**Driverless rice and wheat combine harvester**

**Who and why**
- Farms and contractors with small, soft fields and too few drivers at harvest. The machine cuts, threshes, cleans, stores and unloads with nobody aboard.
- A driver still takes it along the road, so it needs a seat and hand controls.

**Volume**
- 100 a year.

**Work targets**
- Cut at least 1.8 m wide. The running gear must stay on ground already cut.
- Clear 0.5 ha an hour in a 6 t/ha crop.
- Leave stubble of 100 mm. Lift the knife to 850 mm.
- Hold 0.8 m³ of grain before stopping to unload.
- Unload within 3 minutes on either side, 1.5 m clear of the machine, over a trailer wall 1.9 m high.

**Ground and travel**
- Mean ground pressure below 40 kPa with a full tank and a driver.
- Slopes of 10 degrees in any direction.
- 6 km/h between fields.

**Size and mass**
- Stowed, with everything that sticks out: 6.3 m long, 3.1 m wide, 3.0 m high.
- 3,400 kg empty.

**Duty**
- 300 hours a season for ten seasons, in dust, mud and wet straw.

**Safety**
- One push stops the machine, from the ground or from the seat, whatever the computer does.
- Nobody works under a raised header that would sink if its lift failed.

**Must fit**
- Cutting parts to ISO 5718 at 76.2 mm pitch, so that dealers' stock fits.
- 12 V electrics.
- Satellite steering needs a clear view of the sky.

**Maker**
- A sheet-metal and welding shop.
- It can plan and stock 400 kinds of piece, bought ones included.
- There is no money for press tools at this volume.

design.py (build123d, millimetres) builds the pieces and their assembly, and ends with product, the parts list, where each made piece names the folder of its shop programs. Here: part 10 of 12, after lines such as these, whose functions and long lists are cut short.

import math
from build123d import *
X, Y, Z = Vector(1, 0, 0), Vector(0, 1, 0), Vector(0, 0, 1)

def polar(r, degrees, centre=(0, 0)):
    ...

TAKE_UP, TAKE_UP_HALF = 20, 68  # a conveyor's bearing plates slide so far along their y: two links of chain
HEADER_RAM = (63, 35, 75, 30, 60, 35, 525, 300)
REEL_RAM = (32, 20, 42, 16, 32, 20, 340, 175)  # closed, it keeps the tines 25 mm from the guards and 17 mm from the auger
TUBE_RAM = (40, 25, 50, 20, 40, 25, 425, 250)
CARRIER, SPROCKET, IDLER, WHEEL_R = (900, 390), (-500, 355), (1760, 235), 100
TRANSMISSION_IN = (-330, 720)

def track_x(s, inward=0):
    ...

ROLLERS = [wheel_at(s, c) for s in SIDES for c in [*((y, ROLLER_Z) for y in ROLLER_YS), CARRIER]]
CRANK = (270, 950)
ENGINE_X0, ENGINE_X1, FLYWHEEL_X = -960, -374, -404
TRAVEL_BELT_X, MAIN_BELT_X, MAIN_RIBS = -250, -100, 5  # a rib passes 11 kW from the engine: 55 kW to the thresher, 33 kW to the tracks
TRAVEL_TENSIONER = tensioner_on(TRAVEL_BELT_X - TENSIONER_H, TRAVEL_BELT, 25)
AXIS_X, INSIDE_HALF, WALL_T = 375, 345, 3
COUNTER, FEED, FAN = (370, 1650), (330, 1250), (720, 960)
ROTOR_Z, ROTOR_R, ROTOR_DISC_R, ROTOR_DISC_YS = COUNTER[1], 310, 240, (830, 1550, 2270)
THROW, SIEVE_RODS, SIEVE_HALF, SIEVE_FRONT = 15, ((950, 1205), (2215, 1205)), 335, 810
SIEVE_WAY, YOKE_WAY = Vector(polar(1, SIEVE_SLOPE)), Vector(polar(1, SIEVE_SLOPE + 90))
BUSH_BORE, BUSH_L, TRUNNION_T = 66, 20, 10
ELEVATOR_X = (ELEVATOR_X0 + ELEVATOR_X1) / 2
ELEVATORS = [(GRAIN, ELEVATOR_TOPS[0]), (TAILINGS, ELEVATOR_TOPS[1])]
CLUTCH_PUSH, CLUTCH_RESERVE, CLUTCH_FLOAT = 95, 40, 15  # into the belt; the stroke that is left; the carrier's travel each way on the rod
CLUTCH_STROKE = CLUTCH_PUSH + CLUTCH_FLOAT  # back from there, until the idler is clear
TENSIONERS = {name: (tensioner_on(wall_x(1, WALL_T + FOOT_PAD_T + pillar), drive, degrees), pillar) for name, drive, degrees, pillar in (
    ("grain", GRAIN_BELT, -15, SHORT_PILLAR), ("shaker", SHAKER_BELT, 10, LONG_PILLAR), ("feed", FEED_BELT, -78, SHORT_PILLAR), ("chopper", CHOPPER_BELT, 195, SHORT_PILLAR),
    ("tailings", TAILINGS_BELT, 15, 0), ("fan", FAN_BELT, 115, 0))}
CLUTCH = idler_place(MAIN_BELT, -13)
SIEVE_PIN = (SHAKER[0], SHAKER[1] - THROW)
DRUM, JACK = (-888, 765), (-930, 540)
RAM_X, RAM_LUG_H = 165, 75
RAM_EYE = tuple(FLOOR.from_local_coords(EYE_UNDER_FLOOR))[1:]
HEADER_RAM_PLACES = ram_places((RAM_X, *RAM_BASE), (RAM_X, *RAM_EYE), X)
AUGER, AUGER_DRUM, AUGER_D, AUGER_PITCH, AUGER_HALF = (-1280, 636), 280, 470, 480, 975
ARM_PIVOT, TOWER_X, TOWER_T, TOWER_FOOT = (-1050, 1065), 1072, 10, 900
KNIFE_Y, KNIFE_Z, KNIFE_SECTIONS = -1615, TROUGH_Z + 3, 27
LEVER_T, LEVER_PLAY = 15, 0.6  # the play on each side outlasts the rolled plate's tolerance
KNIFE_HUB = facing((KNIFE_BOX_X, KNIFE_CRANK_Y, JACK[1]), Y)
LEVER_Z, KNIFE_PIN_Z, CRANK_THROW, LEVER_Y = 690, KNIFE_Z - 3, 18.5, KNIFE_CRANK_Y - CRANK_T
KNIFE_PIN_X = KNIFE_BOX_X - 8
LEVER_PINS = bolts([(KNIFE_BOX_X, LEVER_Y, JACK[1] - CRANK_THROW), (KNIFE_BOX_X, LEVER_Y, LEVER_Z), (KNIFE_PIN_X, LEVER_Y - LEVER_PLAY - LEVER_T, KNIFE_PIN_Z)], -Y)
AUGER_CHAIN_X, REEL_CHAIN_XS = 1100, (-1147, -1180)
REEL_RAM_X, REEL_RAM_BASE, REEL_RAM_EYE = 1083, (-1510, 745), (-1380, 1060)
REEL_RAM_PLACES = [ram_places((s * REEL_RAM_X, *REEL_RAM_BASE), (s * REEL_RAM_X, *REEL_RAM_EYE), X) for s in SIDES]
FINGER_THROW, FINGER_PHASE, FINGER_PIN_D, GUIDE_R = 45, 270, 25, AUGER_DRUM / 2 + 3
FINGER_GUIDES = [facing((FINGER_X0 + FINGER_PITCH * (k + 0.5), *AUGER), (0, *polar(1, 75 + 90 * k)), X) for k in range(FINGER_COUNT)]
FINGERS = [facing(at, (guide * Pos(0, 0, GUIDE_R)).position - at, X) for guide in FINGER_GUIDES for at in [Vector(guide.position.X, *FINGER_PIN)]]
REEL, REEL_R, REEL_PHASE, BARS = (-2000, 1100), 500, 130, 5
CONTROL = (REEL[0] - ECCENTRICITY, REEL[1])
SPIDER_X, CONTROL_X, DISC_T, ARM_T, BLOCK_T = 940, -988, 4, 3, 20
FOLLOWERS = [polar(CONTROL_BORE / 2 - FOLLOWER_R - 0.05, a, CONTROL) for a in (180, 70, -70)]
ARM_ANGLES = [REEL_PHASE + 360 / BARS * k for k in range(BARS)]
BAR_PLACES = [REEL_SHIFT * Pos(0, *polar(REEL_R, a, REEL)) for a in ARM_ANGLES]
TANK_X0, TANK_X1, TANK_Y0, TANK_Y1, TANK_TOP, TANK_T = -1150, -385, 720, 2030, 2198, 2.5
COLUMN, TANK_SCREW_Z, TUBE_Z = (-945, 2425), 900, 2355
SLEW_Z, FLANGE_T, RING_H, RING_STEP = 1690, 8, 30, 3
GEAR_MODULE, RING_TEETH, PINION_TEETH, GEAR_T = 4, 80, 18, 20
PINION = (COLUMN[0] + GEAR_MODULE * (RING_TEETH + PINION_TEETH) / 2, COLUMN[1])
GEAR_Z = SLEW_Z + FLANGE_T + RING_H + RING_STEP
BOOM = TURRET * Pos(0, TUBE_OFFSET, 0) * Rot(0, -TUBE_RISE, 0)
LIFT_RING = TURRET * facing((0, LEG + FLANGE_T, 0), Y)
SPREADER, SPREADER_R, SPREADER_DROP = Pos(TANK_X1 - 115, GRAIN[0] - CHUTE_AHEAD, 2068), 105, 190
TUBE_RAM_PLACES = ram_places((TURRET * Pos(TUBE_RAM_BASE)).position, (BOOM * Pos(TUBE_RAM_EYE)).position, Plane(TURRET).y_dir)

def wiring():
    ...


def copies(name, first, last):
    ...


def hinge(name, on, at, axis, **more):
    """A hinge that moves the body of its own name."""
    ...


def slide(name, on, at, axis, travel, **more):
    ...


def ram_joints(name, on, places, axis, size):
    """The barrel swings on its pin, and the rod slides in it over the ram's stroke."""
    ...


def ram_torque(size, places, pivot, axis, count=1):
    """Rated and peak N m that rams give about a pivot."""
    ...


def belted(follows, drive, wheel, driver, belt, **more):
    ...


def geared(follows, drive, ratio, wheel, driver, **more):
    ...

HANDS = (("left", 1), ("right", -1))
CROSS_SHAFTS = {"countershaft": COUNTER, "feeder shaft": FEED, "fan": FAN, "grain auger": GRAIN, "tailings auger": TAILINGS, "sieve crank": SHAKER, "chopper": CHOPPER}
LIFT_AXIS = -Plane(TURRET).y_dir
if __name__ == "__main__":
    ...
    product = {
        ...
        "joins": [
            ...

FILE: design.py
            ["Concave bar-27", "Concave hoop-1", "weld"], ["Concave bar-28", "Concave hoop-1", "weld"], ["Concave bar-29", "Concave hoop-1", "weld"],
            ["Concave bar-30", "Concave hoop-1", "weld"], ["Concave bar-31", "Concave hoop-1", "weld"], ["Concave hoop-2", "Concave bar-18", "weld"],
            ["Concave hoop-2", "Concave bar-1", "weld"], ["Concave hoop-2", "Concave bar-19", "weld"], ["Concave hoop-3", "Concave bar-18", "weld"],
            ["Concave hoop-3", "Concave bar-1", "weld"], ["Concave hoop-3", "Concave bar-19", "weld"], ["Concave hoop-4", "Concave bar-18", "weld"],
            ["Concave hoop-4", "Concave bar-1", "weld"], ["Concave hoop-4", "Concave bar-19", "weld"], ["Concave hoop-5", "Concave bar-18", "weld"],
            ["Concave hoop-5", "Concave bar-1", "weld"], ["Concave hoop-5", "Concave bar-19", "weld"], ["Clinch nut M8-23", "Concave hoop-1", "press"],
            ["Clinch nut M8-24", "Concave hoop-2", "press"], ["Clinch nut M8-25", "Concave hoop-3", "press"], ["Clinch nut M8-26", "Concave hoop-4", "press"],
            ["Clinch nut M8-27", "Concave hoop-5", "press"], ["Clinch nut M8-28", "Concave hoop-1", "press"], ["Clinch nut M8-29", "Concave hoop-2", "press"],
            ["Clinch nut M8-30", "Concave hoop-3", "press"], ["Clinch nut M8-31", "Concave hoop-4", "press"], ["Clinch nut M8-32", "Concave hoop-5", "press"],
            ["Rotor tube-1", "Rotor disc-1", "weld"], ["Rotor disc-2", "Rotor tube-1", "weld"], ["Rotor tube-2", "Rotor disc-2", "weld"],
            ["Rotor disc-3", "Rotor tube-2", "weld"], ["Toothed bar-1", "Rotor disc-1", "weld"], ["Toothed bar-1", "Rotor disc-2", "weld"],
            ["Toothed bar-1", "Rotor disc-3", "weld"], ["Toothed bar-2", "Rotor disc-2", "weld"], ["Toothed bar-2", "Rotor disc-1", "weld"],
            ["Toothed bar-2", "Rotor disc-3", "weld"], ["Toothed bar-3", "Rotor disc-1", "weld"], ["Toothed bar-3", "Rotor disc-2", "weld"],
            ["Toothed bar-3", "Rotor disc-3", "weld"], ["Toothed bar-4", "Rotor disc-2", "weld"], ["Toothed bar-4", "Rotor disc-3", "weld"],
            ["Toothed bar-4", "Rotor disc-1", "weld"], ["Toothed bar-5", "Rotor disc-3", "weld"], ["Toothed bar-5", "Rotor disc-2", "weld"],
            ["Toothed bar-5", "Rotor disc-1", "weld"], ["Toothed bar-6", "Rotor disc-2", "weld"], ["Toothed bar-6", "Rotor disc-1", "weld"],
            ["Toothed bar-6", "Rotor disc-3", "weld"], ["Inlet drum-1", "Rotor disc-1", "weld"], ["Inlet flight-1", "Inlet drum-1", "weld"],
            ["Inlet flight-2", "Inlet drum-1", "weld"], ["Inlet disc-1", "Inlet drum-1", "weld"], ["Hex hub-3", "Inlet disc-1", "weld"],
            ["Hex hub-4", "Rotor disc-3", "weld"], ["Clinch nut M6-38", "Grain elevator trunk-1", "press"], ["Clinch nut M6-39", "Grain elevator trunk-1", "press"],
            ["Clinch nut M6-40", "Grain elevator trunk-1", "press"], ["Clinch nut M6-41", "Grain elevator trunk-1", "press"],
            ["Clinch nut M6-42", "Grain elevator trunk-1", "press"], ["Clinch nut M6-43", "Grain elevator trunk-1", "press"],
            ["Auger sleeve-1", "Grain elevator trunk-1", "weld"], ["Sleeve flange-1", "Auger sleeve-1", "weld"],
            ["Elevator divider-1", "Grain elevator trunk-1", "weld"], ["Elevator hood-1", "Grain elevator trunk-1", "weld"],
            ["Post foot-1", "Grain elevator trunk-1", "weld"], ["Bearing pad-10", "Grain elevator cover-1", "weld"], ["Head front-1", "Head roof-1", "weld"],
            ["Grain chute-1", "Head roof-1", "weld"], ["Clinch nut M6-44", "Tailings elevator trunk-1", "press"],
            ["Clinch nut M6-45", "Tailings elevator trunk-1", "press"], ["Clinch nut M6-46", "Tailings elevator trunk-1", "press"],
            ["Clinch nut M6-47", "Tailings elevator trunk-1", "press"], ["Clinch nut M6-48", "Tailings elevator trunk-1", "press"],
            ["Clinch nut M6-49", "Tailings elevator trunk-1", "press"], ["Auger sleeve-2", "Tailings elevator trunk-1", "weld"],
            ["Sleeve flange-2", "Auger sleeve-2", "weld"], ["Elevator divider-4", "Tailings elevator trunk-1", "weld"],
            ["Elevator hood-2", "Tailings elevator trunk-1", "weld"], ["Bearing pad-11", "Tailings elevator cover-1", "weld"],
            ["Head roof-2", "Tailings elevator cover-1", "weld"], ["Head front-2", "Head roof-2", "weld"], ["Tailings chute-1", "Head roof-2", "weld"],
            ["Feeder side-1", "Feeder floor-1", "weld"], ["Feeder side-2", "Feeder floor-1", "weld"], ["Clinch nut M6-50", "Feeder side-2", "press"],
            ["Clinch nut M6-51", "Feeder side-2", "press"], ["Clinch nut M6-52", "Feeder side-2", "press"], ["Clinch nut M6-53", "Feeder side-1", "press"],
            ["Clinch nut M6-54", "Feeder side-1", "press"], ["Clinch nut M6-55", "Feeder side-1", "press"], ["Feeder flange-1", "Feeder side-2", "weld"],
            ["Feeder flange-1", "Feeder side-1", "weld"], ["Ram beam-1", "Feeder floor-1", "weld"], ["Header ram lug-3", "Ram beam-1", "weld"],
            ["Header ram lug-4", "Ram beam-1", "weld"], ["Pivot bush-1", "Feeder side-2", "weld"], ["Pivot bush-2", "Feeder side-1", "weld"],
            ["Feeder pillar-1", "Feeder side-2", "weld"], ["Feeder pillar-2", "Feeder side-2", "weld"], ["Drum end-1", "Feeder drum-1", "weld"],
            ["Drum end-2", "Feeder drum-1", "weld"], ["Clinch nut M6-56", "Feeder lid-1", "press"], ["Clinch nut M6-57", "Feeder lid-1", "press"],
            ["Clinch nut M6-58", "Feeder lid-1", "press"], ["Clinch nut M6-59", "Feeder lid-1", "press"], ["Clinch nut M6-60", "Feeder lid-1", "press"],
            ["Clinch nut M6-61", "Feeder lid-1", "press"], ["Clinch nut M6-62", "Feeder lid-1", "press"], ["Header side-1", "Header trough-1", "weld"],
            ["Header side-2", "Header trough-1", "weld"], ["Clinch nut M6-63", "Header side-1", "press"], ["Clinch nut M6-64", "Header side-1", "press"],
            ["Clinch nut M6-65", "Header side-1", "press"], ["Clinch nut M6-66", "Header side-2", "press"], ["Clinch nut M6-67", "Header side-2", "press"],
            ["Clinch nut M6-68", "Header side-2", "press"], ["Header beam-1", "Header side-2", "weld"], ["Header beam-1", "Header side-1", "weld"],
            ["Trough beam-1", "Header trough-1", "weld"], ["Cutter beam-1", "Header trough-1", "weld"], ["Header post-1", "Header trough-1", "weld"],
            ["Header post-1", "Header beam-1", "weld"], ["Header post-2", "Header trough-1", "weld"], ["Header post-2", "Header beam-1", "weld"],
            ["Reel tower-1", "Header beam-1", "weld"], ["Reel tower-2", "Header beam-1", "weld"], ["Bearing pad-12", "Header side-1", "weld"],
            ["Bearing pad-13", "Header side-1", "weld"], ["Bearing pad-14", "Header side-2", "weld"], ["Header rib-1", "Header trough-1", "weld"],
            ["Side doubler-1", "Header side-1", "weld"], ["Side doubler-2", "Header side-2", "weld"], ["Bearing pad-15", "Side doubler-2", "weld"],
            ["Lever bracket-1", "Side doubler-2", "weld"], ["Long pillar-3", "Header side-2", "weld"], ["Ram stud-1", "Header side-1", "weld"],
            ["Ram stud-1", "Side doubler-1", "weld"], ["Ram stud-2", "Header side-2", "weld"], ["Ram stud-2", "Side doubler-2", "weld"],
            ["Long pillar-4", "Header side-1", "weld"], ["Long pillar-5", "Header side-1", "weld"], ["Lamp bracket-1", "Header beam-1", "weld"],
            ["Lamp bracket-2", "Header beam-1", "weld"], ["Left mirror arm-1", "Header beam-1", "weld"], ["Long auger flight-1", "Auger drum-1", "weld"],
            ["Short auger flight-1", "Auger drum-1", "weld"], ["Auger carrier-1", "Auger drum-1", "weld"], ["Hex hub-5", "Auger carrier-1", "weld"],
            ["Hex hub-6", "Knife crank-1", "weld"], ["Left divider skirt-1", "Left divider-1", "weld"], ["Right divider skirt-1", "Right divider-1", "weld"],
            ["Knife hoop-1", "Right divider-1", "weld"], ["Left reel arm-1", "Pivot bar-1", "weld"], ["Right reel arm-1", "Pivot bar-1", "weld"],
            ["Header ram lug-5", "Pivot bar-1", "weld"], ["Header ram lug-5", "Left reel arm-1", "weld"], ["Header ram lug-6", "Pivot bar-1", "weld"],
            ["Header ram lug-6", "Right reel arm-1", "weld"],
            ["Bearing pad-16", "Left reel arm-1", "weld"], ["Bearing pad-17", "Right reel arm-1", "weld"], ["Ram stud-3", "Left reel arm-1", "weld"],
            ["Ram stud-4", "Right reel arm-1", "weld"], ["Long pillar-6", "Right reel arm-1", "weld"], ["Long pillar-7", "Right reel arm-1", "weld"],
            ["Spider disc-1", "Reel tube-1", "weld"], ["Spider disc-2", "Reel tube-1", "weld"], ["Hex hub-7", "Spider disc-1", "weld"],
            ["Hex hub-8", "Spider disc-2", "weld"], ["Spider arm-1", "Spider disc-1", "weld"], ["Spider arm-2", "Spider disc-1", "weld"],
            ["Spider arm-3", "Spider disc-1", "weld"], ["Spider arm-4", "Spider disc-1", "weld"], ["Spider arm-5", "Spider disc-1", "weld"],
            ["Spider arm-6", "Spider disc-2", "weld"], ["Spider arm-7", "Spider disc-2", "weld"], ["Spider arm-8", "Spider disc-2", "weld"],
            ["Spider arm-9", "Spider disc-2", "weld"], ["Spider arm-10", "Spider disc-2", "weld"],
            ["Bar crank-1", "Tine bar-1", "weld"], ["Bar journal-1", "Bar crank-1", "weld"], ["Bar crank-2", "Tine bar-2", "weld"],
            ["Bar journal-2", "Bar crank-2", "weld"], ["Bar crank-3", "Tine bar-3", "weld"], ["Bar journal-3", "Bar crank-3", "weld"],
            ["Bar crank-4", "Tine bar-4", "weld"], ["Bar journal-4", "Bar crank-4", "weld"], ["Bar crank-5", "Tine bar-5", "weld"],
            ["Bar journal-5", "Bar crank-5", "weld"], ["Spider arm-11", "Control ring-1", "weld"], ["Spider arm-12", "Control ring-1", "weld"],
            ["Spider arm-13", "Control ring-1", "weld"], ["Spider arm-14", "Control ring-1", "weld"], ["Spider arm-15", "Control ring-1", "weld"],
            ["Reel guard rim-1", "Reel guard-1", "weld"],
            ["Mirror-1", "Left mirror arm-1", "clamp"], ["Guide vane-1", "Rotor lid-1", "weld"], ["Guide vane-2", "Rotor lid-1", "weld"],
            ["Guide vane-3", "Rotor lid-1", "weld"], ["Guide vane-4", "Rotor lid-1", "weld"], ["Guide vane-5", "Rotor lid-1", "weld"],
            ["Guide vane-6", "Rotor lid-1", "weld"], ["Lid end-1", "Rotor lid-1", "weld"], ["Lid end-2", "Rotor lid-1", "weld"],
            ["Clinch nut M6-69", "Lid end-1", "press"], ["Clinch nut M6-70", "Lid end-1", "press"], ["Clinch nut M6-71", "Lid end-1", "press"],
            ["Clinch nut M6-72", "Lid end-1", "press"], ["Clinch nut M6-73", "Lid end-2", "press"], ["Clinch nut M6-74", "Lid end-2", "press"],
            ["Clinch nut M6-75", "Lid end-2", "press"], ["Clinch nut M6-76", "Lid end-2", "press"], ["Rest post-1", "Rotor lid-1", "weld"],
            ["Reel tower-3", "Rotor lid-1", "weld"], ["Reel tower-3", "Lid end-1", "weld"], ["Rest post-1", "Reel tower-3", "weld"],
            ["Rest fork-1", "Rest post-1", "weld"], ["Rest fork-2", "Rest post-1", "weld"],
            ["Clinch nut M6-77", "Straw hood-1", "press"], ["Clinch nut M6-78", "Straw hood-1", "press"], ["Clinch nut M6-79", "Straw hood-1", "press"],
            ["Clinch nut M6-80", "Straw hood-1", "press"], ["Clinch nut M6-81", "Straw hood-1", "press"], ["Hood side-1", "Straw hood-1", "weld"],
            ["Hood side-2", "Straw hood-1", "weld"], ["Bay front-1", "Side skirt-1", "weld"], ["Skirt end-1", "Side skirt-2", "weld"],
            ["Corner cap-1", "Corner cover-1", "weld"], ["Beacon box-1", "Corner cap-1", "weld"], ["Clinch nut M6-82", "Tank rear-1", "press"],
            ["Clinch nut M6-83", "Tank rear-1", "press"], ["Clinch nut M6-84", "Tank rear-1", "press"], ["Clinch nut M8-33", "Tank rear-1", "press"],
            ["Clinch nut M8-34", "Tank rear-1", "press"], ["Clinch nut M8-35", "Tank rear-1", "press"], ["Clinch nut M8-36", "Tank rear-1", "press"],
            ["Clinch nut M8-37", "Tank rear-1", "press"], ["Tank right side-1", "Tank rear-1", "weld"], ["Tank left side-1", "Tank rear-1", "weld"],
            ["Tank left side-1", "Tank right side-1", "weld"], ["Screw shield-1", "Tank rear-1", "weld"], ["Tank front-1", "Tank lid-1", "weld"],
            ["Tank front-1", "Tank left side-1", "weld"], ["Tank front-1", "Tank right side-1", "weld"], ["Clinch nut M6-85", "Tank front-1", "press"],
            ["Clinch nut M6-86", "Tank front-1", "press"], ["Clinch nut M6-87", "Tank front-1", "press"], ["Bearing pad-18", "Tank front-1", "weld"],
            ["Tank outlet-1", "Tank rear-1", "weld"], ["Pipe flange-1", "Tank outlet-1", "weld"], ["Cleaner shelf-1", "Tank left side-1", "weld"],
            ["Clinch nut M6-88", "Tank lid-1", "press"], ["Clinch nut M6-89", "Tank lid-1", "press"], ["Clinch nut M6-90", "Tank lid-1", "press"],
            ["Clinch nut M6-91", "Tank lid-1", "press"], ["Marker lamp-1", "Tank lid-1", "glue"], ["Precleaner-1", "Air cleaner-1", "clamp"],
            ["Hose clip-1", "Intake hose-1", "clamp"], ["Intake hose-1", "Air cleaner-1", "press"], ["Lower column-1", "Elbow-1", "weld"],
            ["Pipe flange-2", "Elbow-1", "weld"], ["Column saddle-1", "Elbow-1", "weld"], ["Column plate-1", "Lower column-1", "weld"],
            ["Hex hub-9", "Slew pinion-1", "weld"], ["Ring gear-1", "Upper column-1", "weld"], ["Elbow-2", "Upper column-1", "weld"],
            ["Swivel flange-1", "Elbow-2", "weld"], ["Ram shelf-1", "Upper column-1", "weld"], ["Shelf gusset-1", "Upper column-1", "weld"],
            ["Shelf gusset-1", "Ram shelf-1", "weld"], ["Tube lug-1", "Ram shelf-1", "weld"], ["Tube lug-2", "Ram shelf-1", "weld"],
            ["Swivel flange-2", "Elbow-3", "weld"], ["Inner tube-1", "Elbow-3", "weld"], ["Tube sleeve-1", "Inner tube-1", "weld"],
            ["Pipe flange-3", "Inner tube-1", "weld"], ["Tube lug-3", "Tube sleeve-1", "weld"], ["Tube lug-4", "Tube sleeve-1", "weld"],
            ["Pipe flange-4", "Outer tube-1", "weld"], ["Spout back-1", "Outer tube-1", "weld"], ["Spout hood-1", "Spout back-1", "weld"],
            ["Clinch nut M6-92", "Spout hood-1", "press"], ["Clinch nut M6-93", "Spout hood-1", "press"], ["Clinch nut M6-94", "Spout hood-1", "press"],
            ["Clinch nut M6-95", "Spout hood-1", "press"], ["Clinch nut M6-96", "Spout hood-1", "press"], ["Clinch nut M6-97", "Spout hood-1", "press"],
            ["Clinch nut M6-98", "Spout hood-1", "press"], ["Clinch nut M6-99", "Spout hood-1", "press"], ["Spout front-1", "Spout hood-1", "weld"],
            ["Bearing pad-19", "Spout front-1", "weld"], ["Upper duct-1", "Outer tube-1", "weld"], ["Upper duct-1", "Spout hood-1", "weld"],
            ["Lower duct-1", "Outer tube-1", "weld"], ["Spout rib-1", "Spout front-1", "weld"], ["Spout rib-1", "Upper duct-1", "weld"],
            ["Nose top-1", "Spout nose-1", "weld"], ["Platform post-1", "Platform floor-1", "weld"], ["Platform post-2", "Platform floor-1", "weld"],
            ["Platform post-3", "Platform floor-1", "weld"], ["Platform post-4", "Platform floor-1", "weld"], ["Post foot-3", "Platform post-1", "weld"],
            ["Post foot-4", "Platform post-2", "weld"], ["Post foot-5", "Platform post-3", "weld"], ["Post foot-6", "Platform post-4", "weld"],
            ["Engine hood-1", "Platform floor-1", "weld"], ["Clinch nut M6-100", "Engine hood-1", "press"], ["Clinch nut M6-101", "Engine hood-1", "press"],
            ["Clinch nut M6-102", "Engine hood-1", "press"], ["Clinch nut M6-103", "Engine hood-1", "press"], ["Clinch nut M6-104", "Engine hood-1", "press"],
            ["Clinch nut M6-105", "Engine hood-1", "press"], ["Clinch nut M6-106", "Engine hood-1", "press"], ["Clinch nut M6-107", "Engine hood-1", "press"],
            ["Front console-1", "Platform floor-1", "weld"], ["Console top-1", "Front console-1", "weld"], ["Clinch nut M6-108", "Console top-1", "press"],
            ["Clinch nut M6-109", "Console top-1", "press"], ["Platform side-1", "Engine hood-1", "weld"], ["Lever shelf-1", "Platform side-1", "weld"],
            ["Clinch nut M6-110", "Lever shelf-1", "press"], ["Clinch nut M6-111", "Lever shelf-1", "press"], ["Clinch nut M6-112", "Lever shelf-1", "press"],
            ["Clinch nut M6-113", "Lever shelf-1", "press"], ["Side console-1", "Engine hood-1", "weld"], ["Console frame-1", "Side console-1", "weld"],
            ["Console frame-1", "Engine hood-1", "weld"], ["Console frame-2", "Side console-1", "weld"], ["Console frame-2", "Engine hood-1", "weld"],
            ["Clinch nut M6-114", "Console frame-2", "press"], ["Clinch nut M6-115", "Console frame-2", "press"], ["Clinch nut M6-116", "Console frame-2", "press"],
            ["Clinch nut M6-117", "Console frame-2", "press"], ["Canopy post-1", "Engine hood-1", "weld"], ["Canopy post-2", "Engine hood-1", "weld"],
            ["GNSS bar-1", "Canopy post-1", "weld"], ["GNSS bar-1", "Canopy post-2", "weld"], ["Canopy post-3", "Engine hood-1", "weld"],
            ["Camera pole-1", "Lever shelf-1", "weld"], ["Antenna beam-1", "Canopy post-3", "weld"], ["Handrail-1", "Console top-1", "weld"],
            ["Handrail-1", "Antenna beam-1", "weld"], ["Right mirror arm-1", "Front console-1", "weld"], ["Switch panel-1", "Side console-1", "clamp"],
            ["Switch panel-2", "Side console-1", "clamp"], ["Travel grip-1", "Control lever-1", "press"], ["Clutch grip-1", "Control lever-2", "press"],
            ["Mirror-2", "Right mirror arm-1", "clamp"], ["Camera housing-1", "Camera pole-1", "glue"], ["Camera module-1", "Camera housing-1", "clamp"],

            ["Camera module-2", "Camera housing-1", "clamp"], ["Clinch nut M6-118", "Door liner-1", "press"], ["Clinch nut M6-119", "Door liner-1", "press"],
            ["Door rim-1", "Door liner-1", "weld"], ["Door panel-1", "Door rim-1", "weld"], ["Clinch nut M6-120", "Door panel-1", "press"],
            ["Clinch nut M6-121", "Door panel-1", "press"], ["Clinch nut M6-122", "Door panel-1", "press"], ["Clinch nut M6-123", "Door panel-1", "press"],
            ["Clinch nut M6-124", "Door panel-1", "press"], ["Clinch nut M6-125", "Door panel-1", "press"], ["Post foot-7", "Door liner-1", "weld"],
            ["Post foot-8", "Door liner-1", "weld"], ["Grab handle-1", "Door rim-1", "weld"], ["Sieve bearing inner-1", "Sieve eccentric-1", "press"],
            ["Sieve bearing inner-2", "Sieve eccentric-2", "press"], ["Inlet bulkhead-1", "Left thresher wall-1", "weld"],
            ["Inlet bulkhead-1", "Right thresher wall-1", "weld"], ["Concave hoop-6", "Inlet bulkhead-1", "weld"], ["Inlet cheek-1", "Left thresher wall-1", "weld"],
            ["Inlet cheek-1", "Inlet ramp-1", "weld"], ["Inlet cheek-2", "Right thresher wall-1", "weld"], ["Inlet cheek-2", "Inlet ramp-1", "weld"],
            ["Concave wire-1", "Concave bar-1", "weld"], ["Concave wire-1", "Concave bar-31", "weld"], ["Concave wire-2", "Concave bar-1", "weld"],
            ["Concave wire-2", "Concave bar-31", "weld"], ["Concave wire-3", "Concave bar-1", "weld"], ["Concave wire-3", "Concave bar-31", "weld"],
            ["Concave wire-4", "Concave bar-1", "weld"], ["Concave wire-4", "Concave bar-31", "weld"], ["Concave wire-5", "Concave bar-1", "weld"],
            ["Concave wire-5", "Concave bar-31", "weld"], ["Concave wire-6", "Concave bar-1", "weld"], ["Concave wire-6", "Concave bar-31", "weld"],
            ["Concave wire-7", "Concave bar-1", "weld"], ["Concave wire-7", "Concave bar-31", "weld"], ["Concave wire-8", "Concave bar-1", "weld"],
            ["Concave wire-8", "Concave bar-31", "weld"], ["Concave wire-9", "Concave bar-1", "weld"], ["Concave wire-9", "Concave bar-31", "weld"],
            ["Concave wire-10", "Concave bar-1", "weld"], ["Concave wire-10", "Concave bar-31", "weld"], ["Concave wire-11", "Concave bar-1", "weld"],
            ["Concave wire-11", "Concave bar-31", "weld"], ["Concave wire-12", "Concave bar-1", "weld"], ["Concave wire-12", "Concave bar-31", "weld"],
            ["Concave wire-13", "Concave bar-1", "weld"], ["Concave wire-13", "Concave bar-31", "weld"], ["Concave wire-14", "Concave bar-1", "weld"],
            ["Concave wire-14", "Concave bar-31", "weld"], ["Concave wire-15", "Concave bar-1", "weld"], ["Concave wire-15", "Concave bar-31", "weld"],
            ["Concave wire-16", "Concave bar-1", "weld"], ["Concave wire-16", "Concave bar-31", "weld"], ["Concave wire-17", "Concave bar-1", "weld"],
            ["Concave wire-17", "Concave bar-31", "weld"], ["Concave wire-18", "Concave bar-1", "weld"], ["Concave wire-18", "Concave bar-31", "weld"],
            ["Concave wire-19", "Concave bar-1", "weld"], ["Concave wire-19", "Concave bar-31", "weld"], ["Concave wire-20", "Concave bar-1", "weld"],
            ["Concave wire-20", "Concave bar-31", "weld"], ["Concave wire-21", "Concave bar-1", "weld"], ["Concave wire-21", "Concave bar-31", "weld"],
            ["Concave wire-22", "Concave bar-1", "weld"], ["Concave wire-22", "Concave bar-31", "weld"], ["Concave wire-23", "Concave bar-1", "weld"],
            ["Concave wire-23", "Concave bar-31", "weld"], ["Concave wire-24", "Concave bar-1", "weld"], ["Concave wire-24", "Concave bar-31", "weld"],
            ["Concave wire-25", "Concave bar-1", "weld"], ["Concave wire-25", "Concave bar-31", "weld"], ["Concave wire-26", "Concave bar-1", "weld"],
            ["Concave wire-26", "Concave bar-31", "weld"], ["Concave wire-27", "Concave bar-1", "weld"], ["Concave wire-27", "Concave bar-31", "weld"],
            ["Concave wire-28", "Concave bar-1", "weld"], ["Concave wire-28", "Concave bar-31", "weld"], ["Concave wire-29", "Concave bar-1", "weld"],
            ["Concave wire-29", "Concave bar-31", "weld"], ["Concave wire-30", "Concave bar-1", "weld"], ["Concave wire-30", "Concave bar-31", "weld"],
            ["Concave wire-31", "Concave bar-1", "weld"], ["Concave wire-31", "Concave bar-31", "weld"], ["Concave wire-32", "Concave bar-1", "weld"],
            ["Concave wire-32", "Concave bar-31", "weld"], ["Concave wire-33", "Concave bar-1", "weld"], ["Concave wire-33", "Concave bar-31", "weld"],
            ["Concave wire-34", "Concave bar-1", "weld"], ["Concave wire-34", "Concave bar-31", "weld"], ["Concave wire-35", "Concave bar-1", "weld"],
            ["Concave wire-35", "Concave bar-31", "weld"], ["Concave wire-36", "Concave bar-1", "weld"], ["Concave wire-36", "Concave bar-31", "weld"],
            ["Concave wire-37", "Concave bar-1", "weld"], ["Concave wire-37", "Concave bar-31", "weld"], ["Concave wire-38", "Concave bar-1", "weld"],
            ["Concave wire-38", "Concave bar-31", "weld"], ["Concave wire-39", "Concave bar-1", "weld"], ["Concave wire-39", "Concave bar-31", "weld"],
            ["Concave wire-40", "Concave bar-1", "weld"], ["Concave wire-40", "Concave bar-31", "weld"], ["Concave wire-41", "Concave bar-1", "weld"],
            ["Concave wire-41", "Concave bar-31", "weld"], ["Concave wire-42", "Concave bar-1", "weld"], ["Concave wire-42", "Concave bar-31", "weld"],
            ["Concave wire-43", "Concave bar-1", "weld"], ["Concave wire-43", "Concave bar-31", "weld"], ["Concave wire-44", "Concave bar-1", "weld"],
            ["Concave wire-44", "Concave bar-31", "weld"], ["Concave wire-45", "Concave bar-1", "weld"], ["Concave wire-45", "Concave bar-31", "weld"],
            ["Concave wire-46", "Concave bar-1", "weld"], ["Concave wire-46", "Concave bar-31", "weld"], ["Concave wire-47", "Concave bar-1", "weld"],
            ["Concave wire-47", "Concave bar-31", "weld"], ["Concave wire-48", "Concave bar-1", "weld"], ["Concave wire-48", "Concave bar-31", "weld"],
            ["Concave lip-1", "Concave bar-31", "weld"], ["Guide vane-7", "Rotor lid-1", "weld"], ["Guide vane-8", "Rotor lid-1", "weld"],
            ["Guide vane-9", "Rotor lid-1", "weld"], ["Guide vane-10", "Rotor lid-1", "weld"], ["Guide vane-11", "Rotor lid-1", "weld"],
            ["Feeder cowl-1", "Feeder side-1", "weld"], ["Feeder cowl-1", "Feeder side-2", "weld"], ["Tension lug-3", "Grain elevator trunk-1", "weld"],
            ["Tension lug-5", "Tailings elevator trunk-1", "weld"], ["Tension lug-6", "Tailings elevator cover-1", "weld"], ["Tension lug-7", "Feeder side-2", "weld"],
            ["Tension lug-8", "Feeder side-1", "weld"], ["Pulley guard-1", "Bay front-1", "weld"], ["Skirt stay-1", "Bearer-1", "weld"],
            ["Skirt stay-2", "Bearer-2", "weld"], ["Skirt stay-3", "Bearer-3", "weld"], ["Lever bush-1", "Knife lever-1", "press"],
            ["Header rib-1", "Header post-2", "weld"], ["Header rib-1", "Trough beam-1", "weld"], ["Header rib-2", "Header trough-1", "weld"],
            ["Header rib-2", "Header post-1", "weld"], ["Header rib-2", "Trough beam-1", "weld"], ["Long shaft guard-1", "Header rib-2", "weld"],
            ["Long shaft guard-1", "Header side-2", "weld"], ["Short shaft guard-1", "Header side-1", "weld"], ["Long pillar-8", "Header side-2", "weld"],
            ["Long pillar-9", "Header side-2", "weld"], ["Long pillar-10", "Header side-2", "weld"], ["Long pillar-11", "Header side-2", "weld"],
            ["Finger axle-1", "Crank web-1", "weld"], ["Finger pin-1", "Crank web-1", "weld"], ["Short shaft-5", "Crank web-2", "weld"],
            ["Auger carrier-5", "Auger drum-1", "weld"], ["Single flight-1", "Short shaft-4", "weld"], ["Column gusset-1", "Lower column-1", "weld"],
            ["Column gusset-1", "Column plate-1", "weld"], ["Column gusset-2", "Lower column-1", "weld"], ["Column gusset-2", "Column plate-1", "weld"],
            ["Column gusset-3", "Lower column-1", "weld"], ["Column gusset-3", "Column plate-1", "weld"], ["Column gusset-4", "Lower column-1", "weld"],
            ["Column gusset-4", "Column plate-1", "weld"], ["Column gusset-5", "Lower column-1", "weld"], ["Column gusset-5", "Column plate-1", "weld"],
            ["Column gusset-6", "Lower column-1", "weld"], ["Column gusset-6", "Column plate-1", "weld"], ["Column gusset-7", "Lower column-1", "weld"],
            ["Column gusset-7", "Column plate-1", "weld"], ["Column gusset-8", "Lower column-1", "weld"], ["Column gusset-8", "Column plate-1", "weld"],
            ["Column gusset-9", "Lower column-1", "weld"], ["Column gusset-9", "Column plate-1", "weld"], ["Column gusset-10", "Lower column-1", "weld"],
            ["Column gusset-10", "Column plate-1", "weld"], ["Column gusset-11", "Lower column-1", "weld"], ["Column gusset-11", "Column plate-1", "weld"],
            ["Column gusset-12", "Lower column-1", "weld"], ["Column gusset-12", "Column plate-1", "weld"], ["Thread boss M12-11", "Right reel arm-1", "weld"],
            ["Thread boss M12-12", "Right reel arm-1", "weld"], ["Thread boss M12-13", "Right reel arm-1", "weld"], ["Thread boss M12-7", "Engine deck-1", "weld"],
            ["Thread boss M12-8", "Engine deck-1", "weld"], ["Thread boss M12-9", "Engine deck-1", "weld"], ["Thread boss M12-10", "Engine deck-1", "weld"],
            ["Short pillar-2", "Foot pad-1", "weld"], ["Short pillar-3", "Foot pad-1", "weld"], ["Short pillar-4", "Foot pad-3", "weld"],
            ["Short pillar-5", "Foot pad-3", "weld"], ["Short pillar-6", "Foot pad-4", "weld"], ["Short pillar-7", "Foot pad-4", "weld"],
            ["Long pillar-12", "Foot pad-2", "weld"], ["Long pillar-13", "Foot pad-2", "weld"], ["Foot pad-8", "Right thresher wall-1", "weld"],
            ["Concave hoop-6", "Left thresher wall-1", "weld"], ["Concave hoop-6", "Right thresher wall-1", "weld"],
            ["Elevator divider-2", "Grain elevator trunk-1", "weld"], ["Elevator divider-3", "Grain elevator trunk-1", "weld"],
            ["Elevator divider-5", "Tailings elevator trunk-1", "weld"], ["Post foot-2", "Grain elevator trunk-1", "weld"],
            ["Single flight-2", "Tank screw shaft-1", "weld"], ["Single flight-3", "Tank screw shaft-1", "weld"], ["Lamp arm-1", "Beacon box-1", "weld"],
            ["Marker lamp-2", "Side cover-1", "glue"], ["Large grommet-2", "Corner cover-1", "press"], ["Large grommet-3", "Side cover-1", "press"],
            ["Blanking plug-2", "Engine hood-1", "snap"], ["Drive cheek-1", "Bearer-1", "weld"], ["Grommet-3", "Platform side-1", "press"],
            ["Belt box back-1", "Drive cheek-1", "weld"], ["Long pillar-14", "Belt box back-1", "weld"], ["Long pillar-15", "Belt box back-1", "weld"],
            ["Long pillar-16", "Belt box back-1", "weld"], ["Long pillar-17", "Drive cheek-2", "weld"], ["Hose clip-2", "Intake hose-1", "clamp"],
            ["Intake hose-1", "Engine-1", "press"], ["Short pillar-10", "Right reel arm-1", "weld"], ["Short pillar-11", "Right reel arm-1", "weld"],
            ["Crop deflector-1", "Left divider-1", "weld"], ["Crop deflector-2", "Right divider-1", "weld"], ["Sieve flashing-1", "Left thresher wall-1", "weld"],
            ["Sieve flashing-2", "Right thresher wall-1", "weld"], ["Grommet-4", "Tank left side-1", "press"], ["Step-1", "Platform floor-1", "weld"],
            ["Step-2", "Long rail-1", "weld"], ["Step-3", "Step-2", "weld"], ["Head roof-1", "Grain head cover-1", "weld"],
            ["Tension lug-4", "Grain head cover-1", "weld"], ["Step-3", "Long rail-1", "weld"], ["Drive cheek-2", "Bearer-1", "weld"],
            ["Foot pad-9", "Header side-1", "weld"], ["Foot pad-9", "Short pillar-1", "weld"], ["Foot pad-10", "Feeder side-2", "weld"],
            ["Foot pad-10", "Short pillar-8", "weld"], ["Foot pad-10", "Short pillar-9", "weld"], ["Hex hub-10", "Auger carrier-5", "weld"],
            ["Hex hub-11", "Auger carrier-6", "weld"], ["Single flight-4", "Tank screw shaft-1", "weld"], ["Single flight-5", "Tank screw shaft-1", "weld"],
            ["Single flight-6", "Tank screw shaft-1", "weld"], ["Single flight-7", "Tank screw shaft-1", "weld"], ["Single flight-8", "Tank screw shaft-1", "weld"],
            ["Single flight-9", "Tank screw shaft-1", "weld"], ["Single flight-10", "Tank screw shaft-1", "weld"], ["Single flight-11", "Tank screw shaft-1", "weld"],
            ["Single flight-12", "Tank screw shaft-1", "weld"], ["Single flight-13", "Screw shaft-3", "weld"], ["Single flight-14", "Screw shaft-3", "weld"],
            ["Single flight-15", "Screw shaft-3", "weld"], ["Single flight-16", "Screw shaft-3", "weld"], ["Single flight-17", "Screw shaft-3", "weld"],
            ["Single flight-18", "Screw shaft-3", "weld"], ["Single flight-19", "Screw shaft-3", "weld"], ["Single flight-20", "Screw shaft-3", "weld"],
            ["Single flight-21", "Screw shaft-3", "weld"], ["Single flight-22", "Screw shaft-4", "weld"], ["Single flight-23", "Screw shaft-4", "weld"],
            ["Single flight-24", "Screw shaft-4", "weld"], ["Single flight-25", "Screw shaft-4", "weld"], ["Single flight-26", "Screw shaft-4", "weld"],
            ["Single flight-27", "Screw shaft-4", "weld"], ["Single flight-28", "Screw shaft-4", "weld"], ["Single flight-29", "Screw shaft-4", "weld"],
            ["Single flight-30", "Screw shaft-4", "weld"], ["Single flight-31", "Screw shaft-5", "weld"], ["Single flight-32", "Screw shaft-5", "weld"],
            ["Single flight-33", "Screw shaft-5", "weld"], ["Single flight-34", "Screw shaft-5", "weld"], ["Single flight-35", "Screw shaft-5", "weld"],
            ["Single flight-36", "Screw shaft-5", "weld"], ["Single flight-37", "Screw shaft-5", "weld"], ["Single flight-38", "Screw shaft-5", "weld"],
            ["Single flight-39", "Screw shaft-5", "weld"], ["Single flight-40", "Screw shaft-6", "weld"], ["Single flight-41", "Screw shaft-6", "weld"],
            ["Single flight-42", "Screw shaft-6", "weld"], ["Single flight-43", "Screw shaft-6", "weld"], ["Single flight-44", "Screw shaft-6", "weld"],
            ["Single flight-45", "Screw shaft-6", "weld"], ["Single flight-46", "Screw shaft-6", "weld"], ["Single flight-47", "Screw shaft-6", "weld"],
            ["Single flight-48", "Screw shaft-6", "weld"], ["GNSS bar-2", "Canopy post-1", "weld"], ["GNSS bar-2", "Canopy post-2", "weld"],
            ["GNSS bar-3", "Canopy post-1", "weld"], ["GNSS bar-3", "Canopy post-2", "weld"],
            ["Antenna mast-1", "GNSS bar-1", "weld"], ["Antenna mast-2", "Antenna beam-1", "weld"],
        ],
        "joints": [
            *[hinge(f"{hand} sprocket", "frame", (track_x(s), *SPROCKET), X) for hand, s in HANDS],
            *[hinge(f"{hand} idler", "frame", (track_x(s), *IDLER), X) for hand, s in HANDS],
            *[hinge(f"{HANDS[k // 8][0]} roller {k % 8 + 1}", "frame", place.position, X) for k, place in enumerate(ROLLERS)],
            hinge("crankshaft", "frame", (ENGINE_X1, *CRANK), X),
            hinge("travel pump", "frame", (TRAVEL_BELT_X, *TRANSMISSION_IN), X),
            *[hinge(name, "frame", (AXIS_X, *centre), X) for name, centre in CROSS_SHAFTS.items()],
            *[hinge(f"{name} elevator", "frame", (ELEVATOR_X, centre[0], top - TAKE_UP), X) for name, (centre, top) in zip(("grain", "tailings"), ELEVATORS)],
            *[hinge(f"{name} belt idler", "frame", place.position, X) for name, (place, _) in {**TENSIONERS, "travel": (TRAVEL_TENSIONER, 0)}.items()],
            slide("thresher clutch", "frame", CLUTCH.position, Plane(CLUTCH).x_dir, (-CLUTCH_RESERVE, CLUTCH_STROKE)),
            hinge("clutch idler", "thresher clutch", CLUTCH.position, X),
            hinge("rotor", "frame", (AXIS_X, ROTOR_DISC_YS[1], ROTOR_Z), Y),
            slide("sieve box", "frame", (AXIS_X, *SIEVE_RODS[0]), (0, SIEVE_WAY.X, SIEVE_WAY.Y), (-8, 23)),
            *[hinge(f"{hand} sieve roller", "sieve crank", (AXIS_X + s * (SIEVE_HALF - 3 - BUSH_L / 2), *SIEVE_PIN), X) for hand, s in HANDS],
            hinge("header", "frame", (AXIS_X, *FEED), -X, range=[-9, 17], after={"reel lift": 3}),  # for the lowest cut the reel is lifted off the ground first
            *ram_joints("header ram", "frame", HEADER_RAM_PLACES, X, HEADER_RAM),
            hinge("feeder drum", "header", (AXIS_X, *DRUM), X),
            hinge("jackshaft", "header", (0, *JACK), X),
            hinge("header auger", "header", (0, *AUGER), X),
            *[hinge(f"finger {k + 1}", "header", place.position, X) for k, place in enumerate(FINGERS)],
            hinge("knife crank", "header", KNIFE_HUB.position, Y),
            hinge("knife lever", "header", LEVER_PINS[1].position, Y),
            hinge("crank roller", "knife crank", LEVER_PINS[0].position - Y * 8, Y),
            hinge("knife roller", "knife lever", LEVER_PINS[2].position - Y * 7, Y),
            slide("knife", "header", (0, KNIFE_Y, KNIFE_Z), X, (-38.5, 38.5)),
            hinge("reel lift", "header", (0, *ARM_PIVOT), -X, range=[0, 30]),
            *[joint for (hand, s), places in zip(HANDS, REEL_RAM_PLACES) for joint in ram_joints(f"{hand} reel ram", "header", places, X, REEL_RAM)],
            hinge("reel idler", "reel lift", (REEL_CHAIN_XS[0], *ARM_PIVOT), X),
            hinge("reel", "reel lift", (0, *REEL), X),
            hinge("control frame", "reel lift", (CONTROL_X, *CONTROL), X),
            *[hinge(f"tine bar {k + 1}", "reel", place.position, X) for k, place in enumerate(BAR_PLACES)],
            *[hinge(f"follower {k + 1}", "reel lift", (CONTROL_X, *centre), X) for k, centre in enumerate(FOLLOWERS)],
            hinge("grain spreader", "frame", SPREADER.position, Z),
            hinge("tank screw", "frame", (COLUMN[0], TANK_Y1, TANK_SCREW_Z), Y),
            hinge("column screw", "frame", (*COLUMN, SLEW_Z), Z),
            hinge("tube slew", "frame", (*COLUMN, SLEW_Z), Z, range=[-150, 100], after={"tube lift": 25}),  # the motor's limit switches end it
            hinge("slew pinion", "frame", (*PINION, GEAR_Z), Z),
            hinge("link shaft", "tube slew", LIFT_RING.position, -LIFT_AXIS),
            hinge("tube lift", "tube slew", LIFT_RING.position, LIFT_AXIS, range=[0, 40]),
            *ram_joints("tube ram", "tube slew", TUBE_RAM_PLACES, LIFT_AXIS, TUBE_RAM),
            hinge("tube screw", "tube lift", BOOM.position, Plane(BOOM).x_dir),
        ],
        "bends": [["Main belt-1", "Clutch idler-1"]],
        "loops": [
            {"between": ["sieve box", "sieve crank"], "type": "slot", "at": [AXIS_X, *SIEVE_PIN], "axis": list(X), "along": [0, YOKE_WAY.X, YOKE_WAY.Y]},
            {"between": ["knife lever", "crank roller"], "type": "slot", "at": list(LEVER_PINS[0].position - Y * LEVER_T / 2), "axis": list(Y), "along": list(Z)},
            {"between": ["knife", "knife roller"], "type": "slot", "at": [KNIFE_PIN_X, KNIFE_Y, KNIFE_PIN_Z], "axis": list(Y), "along": list(Z)},
            *[{"between": [f"finger {k + 1}", "header auger"], "type": "slot", "at": list((guide * Pos(0, 0, GUIDE_R)).position), "axis": list(X), "along": list(Plane(finger).z_dir)}
              for k, (finger, guide) in enumerate(zip(FINGERS, FINGER_GUIDES))],
            {"between": ["header ram rod", "header"], "at": [RAM_X, *RAM_EYE], "axis": list(X)},
            *[{"between": [f"{hand} reel ram rod", "reel lift"], "at": [s * REEL_RAM_X, *REEL_RAM_EYE], "axis": list(X)} for hand, s in HANDS],
            {"between": ["tube ram rod", "tube lift"], "at": list(TUBE_RAM_PLACES[1].position), "axis": list(LIFT_AXIS)},
            *[{"between": [f"tine bar {k + 1}", "control frame"], "at": [CONTROL_X, *polar(REEL_R, a, CONTROL)], "axis": list(X)} for k, a in enumerate(ARM_ANGLES)],
        ],
        "couples": [
            *[belted(f"{hand} idler", f"{hand} sprocket", f"Track idler-{k}", f"Drive sprocket-{k}", f"Rubber track-{k}") for k, hand in ((1, "left"), (2, "right"))],
            *[belted(f"{HANDS[k // 8][0]} roller {k % 8 + 1}", f"{HANDS[k // 8][0]} sprocket", f"Track roller-{k + 1}", f"Drive sprocket-{k // 8 + 1}", f"Rubber track-{k // 8 + 1}") for k in range(len(ROLLERS))],
            belted("travel pump", "crankshaft", "Travel pulley-1", "Travel pulley-2", "Travel belt-1"),
            belted("countershaft", "crankshaft", "Main pulley-1", "Engine main pulley-1", "Main belt-1"),
            belted("clutch idler", "crankshaft", "Clutch idler-1", "Engine main pulley-1", "Main belt-1", crossed=True),
            geared("rotor", "countershaft", -0.5, "Rotor gearbox output-1", "Rotor gearbox input-1", unit=True),
            belted("feeder shaft", "countershaft", "Pulley 280-3", "Feed drive pulley-1", "Feed belt-1"),
            belted("fan", "countershaft", "Pulley 180-4", "Fan drive pulley-1", "Fan belt-1"),
            belted("grain auger", "fan", "Pulley 280-1", "Pulley 180-1", "Grain belt-1"),
            belted("tailings auger", "grain auger", "Pulley 180-3", "Pulley 180-2", "Tailings belt-1"),
            belted("sieve crank", "tailings auger", "Pulley 280-2", "Pulley 120-1", "Shaker belt-1"),
            belted("chopper", "tailings auger", "Pulley 120-2", "Pulley 280-4", "Chopper belt-1"),
            belted("fan belt idler", "countershaft", "Belt idler-7", "Fan drive pulley-1", "Fan belt-1", crossed=True),
            belted("grain belt idler", "fan", "Belt idler-2", "Pulley 180-1", "Grain belt-1", crossed=True),
            belted("tailings belt idler", "grain auger", "Belt idler-6", "Pulley 180-2", "Tailings belt-1", crossed=True),
            belted("shaker belt idler", "tailings auger", "Belt idler-3", "Pulley 120-1", "Shaker belt-1", crossed=True),
            belted("feed belt idler", "countershaft", "Belt idler-4", "Feed drive pulley-1", "Feed belt-1", crossed=True),
            belted("chopper belt idler", "tailings auger", "Belt idler-5", "Pulley 280-4", "Chopper belt-1", crossed=True),
            belted("travel belt idler", "crankshaft", "Belt idler-1", "Travel pulley-2", "Travel belt-1", crossed=True),
            belted("grain elevator", "grain auger", "Sprocket 13-2", "Sprocket 13-1", "Grain paddle chain-1"),
            belted("tailings elevator", "tailings auger", "Sprocket 13-4", "Sprocket 13-3", "Tailings paddle chain-1"),
            belted("feeder drum", "feeder shaft", "Sprocket 27-1", "Sprocket 27-3", "Slat chain-1"),
            belted("feeder drum", "feeder shaft", "Sprocket 27-2", "Sprocket 27-4", "Slat chain-1"),
            belted("jackshaft", "feeder shaft", "Sprocket 27-6", "Sprocket 27-5", "Header chain-1"),
            belted("header auger", "jackshaft", "Slip sprocket 37-1", "Sprocket 13-5", "Auger chain-1"),
            geared("knife crank", "jackshaft", 1, "Knife gearbox output-1", "Knife gearbox input-1", unit=True),
            belted("reel idler", "jackshaft", "Double sprocket-1", "Sprocket 13-6", "Idler chain-1"),
            belted("reel", "reel idler", "Slip sprocket 46-1", "Double sprocket-1", "Reel chain-1"),
            *[{"follows": f"follower {k}", "drive": "control frame", "between": [f"Follower roller-{k + 2}", "Control ring-1"], "friction": True} for k in (1, 2, 3)],
            *[geared(follows, drive, 1, f"Elbow gearbox shaft-{2 * k + 2}", f"Elbow gearbox shaft-{2 * k + 1}", unit=True)
              for k, (drive, follows) in enumerate((("tank screw", "column screw"), ("column screw", "link shaft"), ("link shaft", "tube screw")))],
            geared("slew pinion", "tube slew", -RING_TEETH / PINION_TEETH, "Slew pinion-1", "Ring gear-1"),
        ],
        # "brake" is a real brake on the sprockets only: the rams are held by their holding valves, the clutch and the slew by self-locking worms
        # The sprockets' torque is that of the lowest range, their speed that of the highest
        "drives": [
            *[{"joint": f"{hand} sprocket", "by": ["Transmission-1", f"Half shaft-{k}"], "rated": 1500, "peak": 2400, "speed": 1000, "brake": True} for k, hand in ((1, "left"), (2, "right"))],
            {"joint": "crankshaft", "by": ["Engine-1", "Crankshaft-1"], "rated": 286, "peak": 340, "speed": 14400},
            {"joint": "thresher clutch", "by": ["Clutch actuator-1", "Clutch rod-1"], "rated": 1500, "peak": 2000, "speed": 15, "brake": True},
            {"joint": "header", "by": ["Header ram barrel-1", "Header ram rod-1"], **ram_torque(HEADER_RAM, HEADER_RAM_PLACES, (0, *FEED), X), "speed": 8, "brake": True},
            {"joint": "reel lift", "by": ["Reel ram barrel-1", "Reel ram rod-1"], **ram_torque(REEL_RAM, REEL_RAM_PLACES[0], (0, *ARM_PIVOT), X, 2), "speed": 12, "brake": True},
            {"joint": "tube lift", "by": ["Tube ram barrel-1", "Tube ram rod-1"], **ram_torque(TUBE_RAM, TUBE_RAM_PLACES, BOOM.position, LIFT_AXIS), "speed": 8, "brake": True},
            {"joint": "tube slew", "by": ["Slew motor-1", "Slew motor shaft-1"], "rated": 480, "peak": 800, "speed": 12, "brake": True},
            {"joint": "grain spreader", "by": ["Spreader motor-1", "Spreader disc-1"], "rated": 1.5, "peak": 3, "speed": 2700},
            {"joint": "tank screw", "by": ["Unloader motor-1", "Unloader motor shaft-1"], "rated": 100, "peak": 115, "speed": 3600},
        ],
        "tools": [{"on": "Cutter beam-1", "at": [0, KNIFE_Y, KNIFE_Z], "payload_kg": 30}],  # crop on the table
        "carries": [{"on": ["Tank left side-1", "Tank right side-1"], "newtons": 8800}, {"on": ["Seat-1"], "newtons": 1000}],  # a tank of wheat; a driver for the road
        "spec": {"grams": 3400000, "volts": 12},
        # Supply rails
        #   12 V battery, 100 Ah, charged by the 90 A alternator: starter (250 A, 35 mm2), and over the 60 A main fuse the 80 A main relay; the key switch carries only relay coils (0.2 A each).
        #     The key's start contact works the starter relay, which feeds the starter's solenoid (terminal 50, 4 mm2); the computer earths its coil only while the stop loop is shut and both levers are in neutral.
        #     Blade fuses in the relay box: key 5 A, stop loop 5 A, vehicle board 10 A, computer and lamps 15 A, starter solenoid 30 A, bridges 40 A.
        #   12 V keyed, 50 A: navigation computer, which holds the bridges for the slew motor (17 A, encoder), the clutch actuator (5 A, potentiometer; it stops at the current of 500 N),
        #     the grain spreader (8 A, encoder) and the swash plate stepper with steering clutches, brake and track encoders (8 A); it also feeds the fuel solenoid and reads the crank and
        #     rotor pickups, the tank's level switch (full: it halts the harvest), throttle and rocker switches, the clutch lever's potentiometer, both levers' neutral switches, two GNSS antennas, four rod antennas, three cameras and the terminal, and switches
        #     three lamps (9 A), the beacon and the marker lamps. Each cable is a loom with its return core.
        #   12 V drives, through the 70 A stop relay, whose coil lies in series with all three stop buttons (the two on the front console share a lead): the computer's bridges, the fuel solenoid,
        #   and over the vehicle board's 7.5 A fuse and stop input eight valve coils of 2 A, pulsed to 0.8 A once they have pulled in.
        #     Any button drops the relay, whatever the computer does: the engine stops, the spring brake sets, the rams hold.
        #   5 V, 0.2 A on the vehicle board: controller, CAN to the computer, potentiometers of the three rams, the joystick and the travel lever.
        #   Oil, 160 bar from the engine's gear pump through the valve block: header ram, both reel rams (over the flow divider, a hose to each), tube ram, unloader motor.
        "cables": wiring(),
        # Endless belts and tracks are slipped over their wheels with the tensioners drawn back
        "order": [
            {"group": "welded frame", "steps": [
                {"put": ["Track beam-1"]}, {"put": ["Cross beam-1"], "from": [0, 0, 1], "travel": 10}, {"put": ["Track beam-2"], "from": [-1, 0, 0], "travel": 70},
                {"put": ["Cross beam-2"], "from": [0, 0, 1], "travel": 10}, {"put": copies("Frame post", 1, 4), "from": [0, 0, 1], "travel": 10},
                {"put": ["Bearer-1", "Bearer-2"], "from": [0, 0, 1], "travel": 10}, {"put": ["Long rail-1", "Long rail-2"], "from": [0, 0, 1], "travel": 10},
                {"put": ["Thresher rail-1", "Thresher rail-2"], "from": [0, 0, 1], "travel": 10}, {"put": ["Bearer-3"], "from": [1, 0, 0], "travel": 1900},
                {"put": copies("Under rail", 1, 4), "from": [1, 0, 0], "travel": 1900}, {"put": copies("Thread boss M12", 1, 3), "from": [1, 0, 0], "travel": 70},
                {"put": copies("Thread boss M12", 4, 6), "from": [-1, 0, 0], "travel": 70},
                {"put": ["Carrier post-1", "Carrier post-2"], "from": [0, 0, 1], "travel": 10}, {"put": copies("Axle cheek", 1, 4), "from": [0, 0, 1], "travel": 10},
                {"put": ["Axle plate-1", "Axle plate-2"], "from": [0, 0, 1], "travel": 160},
                {"put": ["Tension lug-1", "Tension lug-2"], "from": [0, 0, 1], "travel": 80}, {"put": copies("Skirt stay", 1, 3), "from": [1, 0, 0], "travel": 30},
                {"put": copies("Roller axle", 1, 8), "from": [1, 0, 0], "travel": 80}, {"put": copies("Roller axle", 9, 16), "from": [-1, 0, 0], "travel": 80},
                {"put": copies("Thread boss M8", 1, 8), "from": [0, 0, -1], "travel": 30}, {"put": copies("Thread boss M8", 9, 22), "from": [0, 0, 1], "travel": 30},
                {"group": "engine deck", "steps": [
                    {"put": ["Engine deck-1"]}, {"put": copies("Thread boss M12", 7, 10), "from": [0, 0, -1], "travel": 10},
                    {"put": copies("Clinch nut M8", 1, 16), "from": [0, 0, -1], "travel": 20},
                ]},
                {"put": ["@engine deck"], "from": [0, 0, 1], "travel": 20},
                {"group": "rear deck", "steps": [
                    {"put": ["Rear deck-1"]}, {"put": copies("Clinch nut M8", 17, 22), "from": [0, 0, -1], "travel": 20},
                ]},
                {"put": ["@rear deck"], "from": [0, 0, 1], "travel": 20}, {"put": ["Drive cheek-1", "Drive cheek-2"], "from": [0, 0, 1], "travel": 110},
                {"put": ["Long pillar-17"], "from": [1, 0, 0], "travel": 90}, {"put": ["Belt box back-1"], "from": [1, 0, 0], "travel": 30},
                {"put": copies("Long pillar", 14, 16), "from": [1, 0, 0], "travel": 20},
                {"put": ["Header ram lug-1", "Header ram lug-2"], "from": [0, 1, 0], "travel": 1020}, {"put": ["Step-2"], "from": [-1, 0, 0], "travel": 20},
                {"put": ["Step-3"], "from": [-1, 0, 0], "travel": 130},
            ]},
            {"put": ["@welded frame"]},
            {"group": "transmission", "steps": [
                {"put": ["Transmission-1", "Half shaft-1", "Half shaft-2", "Transmission input-1"]},
            ]},
            {"put": ["@transmission"], "from": [0, -1, 0], "travel": 510}, {"put": copies("Bolt M12x40", 1, 8), "from": [0, -1, 0], "travel": 190},
            {"group": "left idler slide", "steps": [
                {"put": ["Idler slide-1"]}, {"put": ["Idler slide-2"], "from": [0, 0, 1], "travel": 130}, {"put": ["Idler axle-1"], "from": [1, 0, 0], "travel": 60},
            ]},
            {"put": ["@left idler slide"], "from": [0, 1, 0], "travel": 420},
            {"group": "right idler slide", "steps": [
                {"put": ["Idler slide-3"]}, {"put": ["Idler slide-4"], "from": [0, 0, 1], "travel": 130}, {"put": ["Idler axle-2"], "from": [-1, 0, 0], "travel": 60},
            ]},
            {"put": ["@right idler slide"], "from": [0, 1, 0], "travel": 420}, {"put": ["Bolt M12x100-1"], "path": [[-113, 0, 0], [0, -10, 0]]},
            {"put": ["Bolt M12x100-2"], "path": [[-113, 0, 0], [0, -10, 0]]}, {"put": ["Bolt M12x100-3"], "path": [[-113, 0, 0], [0, 0, 10]]},
            {"put": ["Bolt M12x100-4"], "path": [[113, 0, 0], [0, -10, 0]]}, {"put": ["Bolt M12x100-5"], "path": [[113, 0, 0], [0, -10, 0]]},
            {"put": ["Bolt M12x100-6"], "path": [[113, 0, 0], [0, -10, 0]]}, {"put": ["Stud nut-1", "Stud nut-2"], "from": [0, -1, 0], "travel": 10},
            {"put": ["Bolt M12x100-7", "Bolt M12x100-8"], "from": [0, -1, 0], "travel": 90},
            {"group": "left roller 1", "steps": [
                {"put": ["Track roller-1"]}, {"put": ["Roller bearing outer-1", "Roller bearing inner-1"], "from": [1, 0, 0], "travel": 50},
                {"put": ["Roller bearing outer-2", "Roller bearing inner-2"], "from": [-1, 0, 0], "travel": 50},
                {"put": ["Mud seal-1"], "from": [-1, 0, 0], "travel": 30},
            ]},
            {"put": ["@left roller 1"], "from": [1, 0, 0], "travel": 130},
            {"group": "left roller 2", "steps": [
                {"put": ["Track roller-2"]}, {"put": ["Roller bearing outer-3", "Roller bearing inner-3"], "from": [1, 0, 0], "travel": 50},
                {"put": ["Roller bearing outer-4", "Roller bearing inner-4"], "from": [-1, 0, 0], "travel": 50},
                {"put": ["Mud seal-2"], "from": [-1, 0, 0], "travel": 30},
            ]},
            {"put": ["@left roller 2"], "from": [1, 0, 0], "travel": 130},
            {"group": "left roller 3", "steps": [
                {"put": ["Track roller-3"]}, {"put": ["Roller bearing outer-5", "Roller bearing inner-5"], "from": [1, 0, 0], "travel": 50},
                {"put": ["Roller bearing outer-6", "Roller bearing inner-6"], "from": [-1, 0, 0], "travel": 50},
                {"put": ["Mud seal-3"], "from": [-1, 0, 0], "travel": 30},
            ]},
            {"put": ["@left roller 3"], "from": [1, 0, 0], "travel": 130},
            {"group": "left roller 4", "steps": [
                {"put": ["Track roller-4"]}, {"put": ["Roller bearing outer-7", "Roller bearing inner-7"], "from": [1, 0, 0], "travel": 50},
                {"put": ["Roller bearing outer-8", "Roller bearing inner-8"], "from": [-1, 0, 0], "travel": 50},
                {"put": ["Mud seal-4"], "from": [-1, 0, 0], "travel": 30},
            ]},
            {"put": ["@left roller 4"], "from": [1, 0, 0], "travel": 130},
            {"group": "left roller 5", "steps": [
                {"put": ["Track roller-5"]}, {"put": ["Roller bearing outer-9", "Roller bearing inner-9"], "from": [1, 0, 0], "travel": 50},
                {"put": ["Roller bearing outer-10", "Roller bearing inner-10"], "from": [-1, 0, 0], "travel": 50},
                {"put": ["Mud seal-5"], "from": [-1, 0, 0], "travel": 30},
            ]},
            {"put": ["@left roller 5"], "from": [1, 0, 0], "travel": 130},
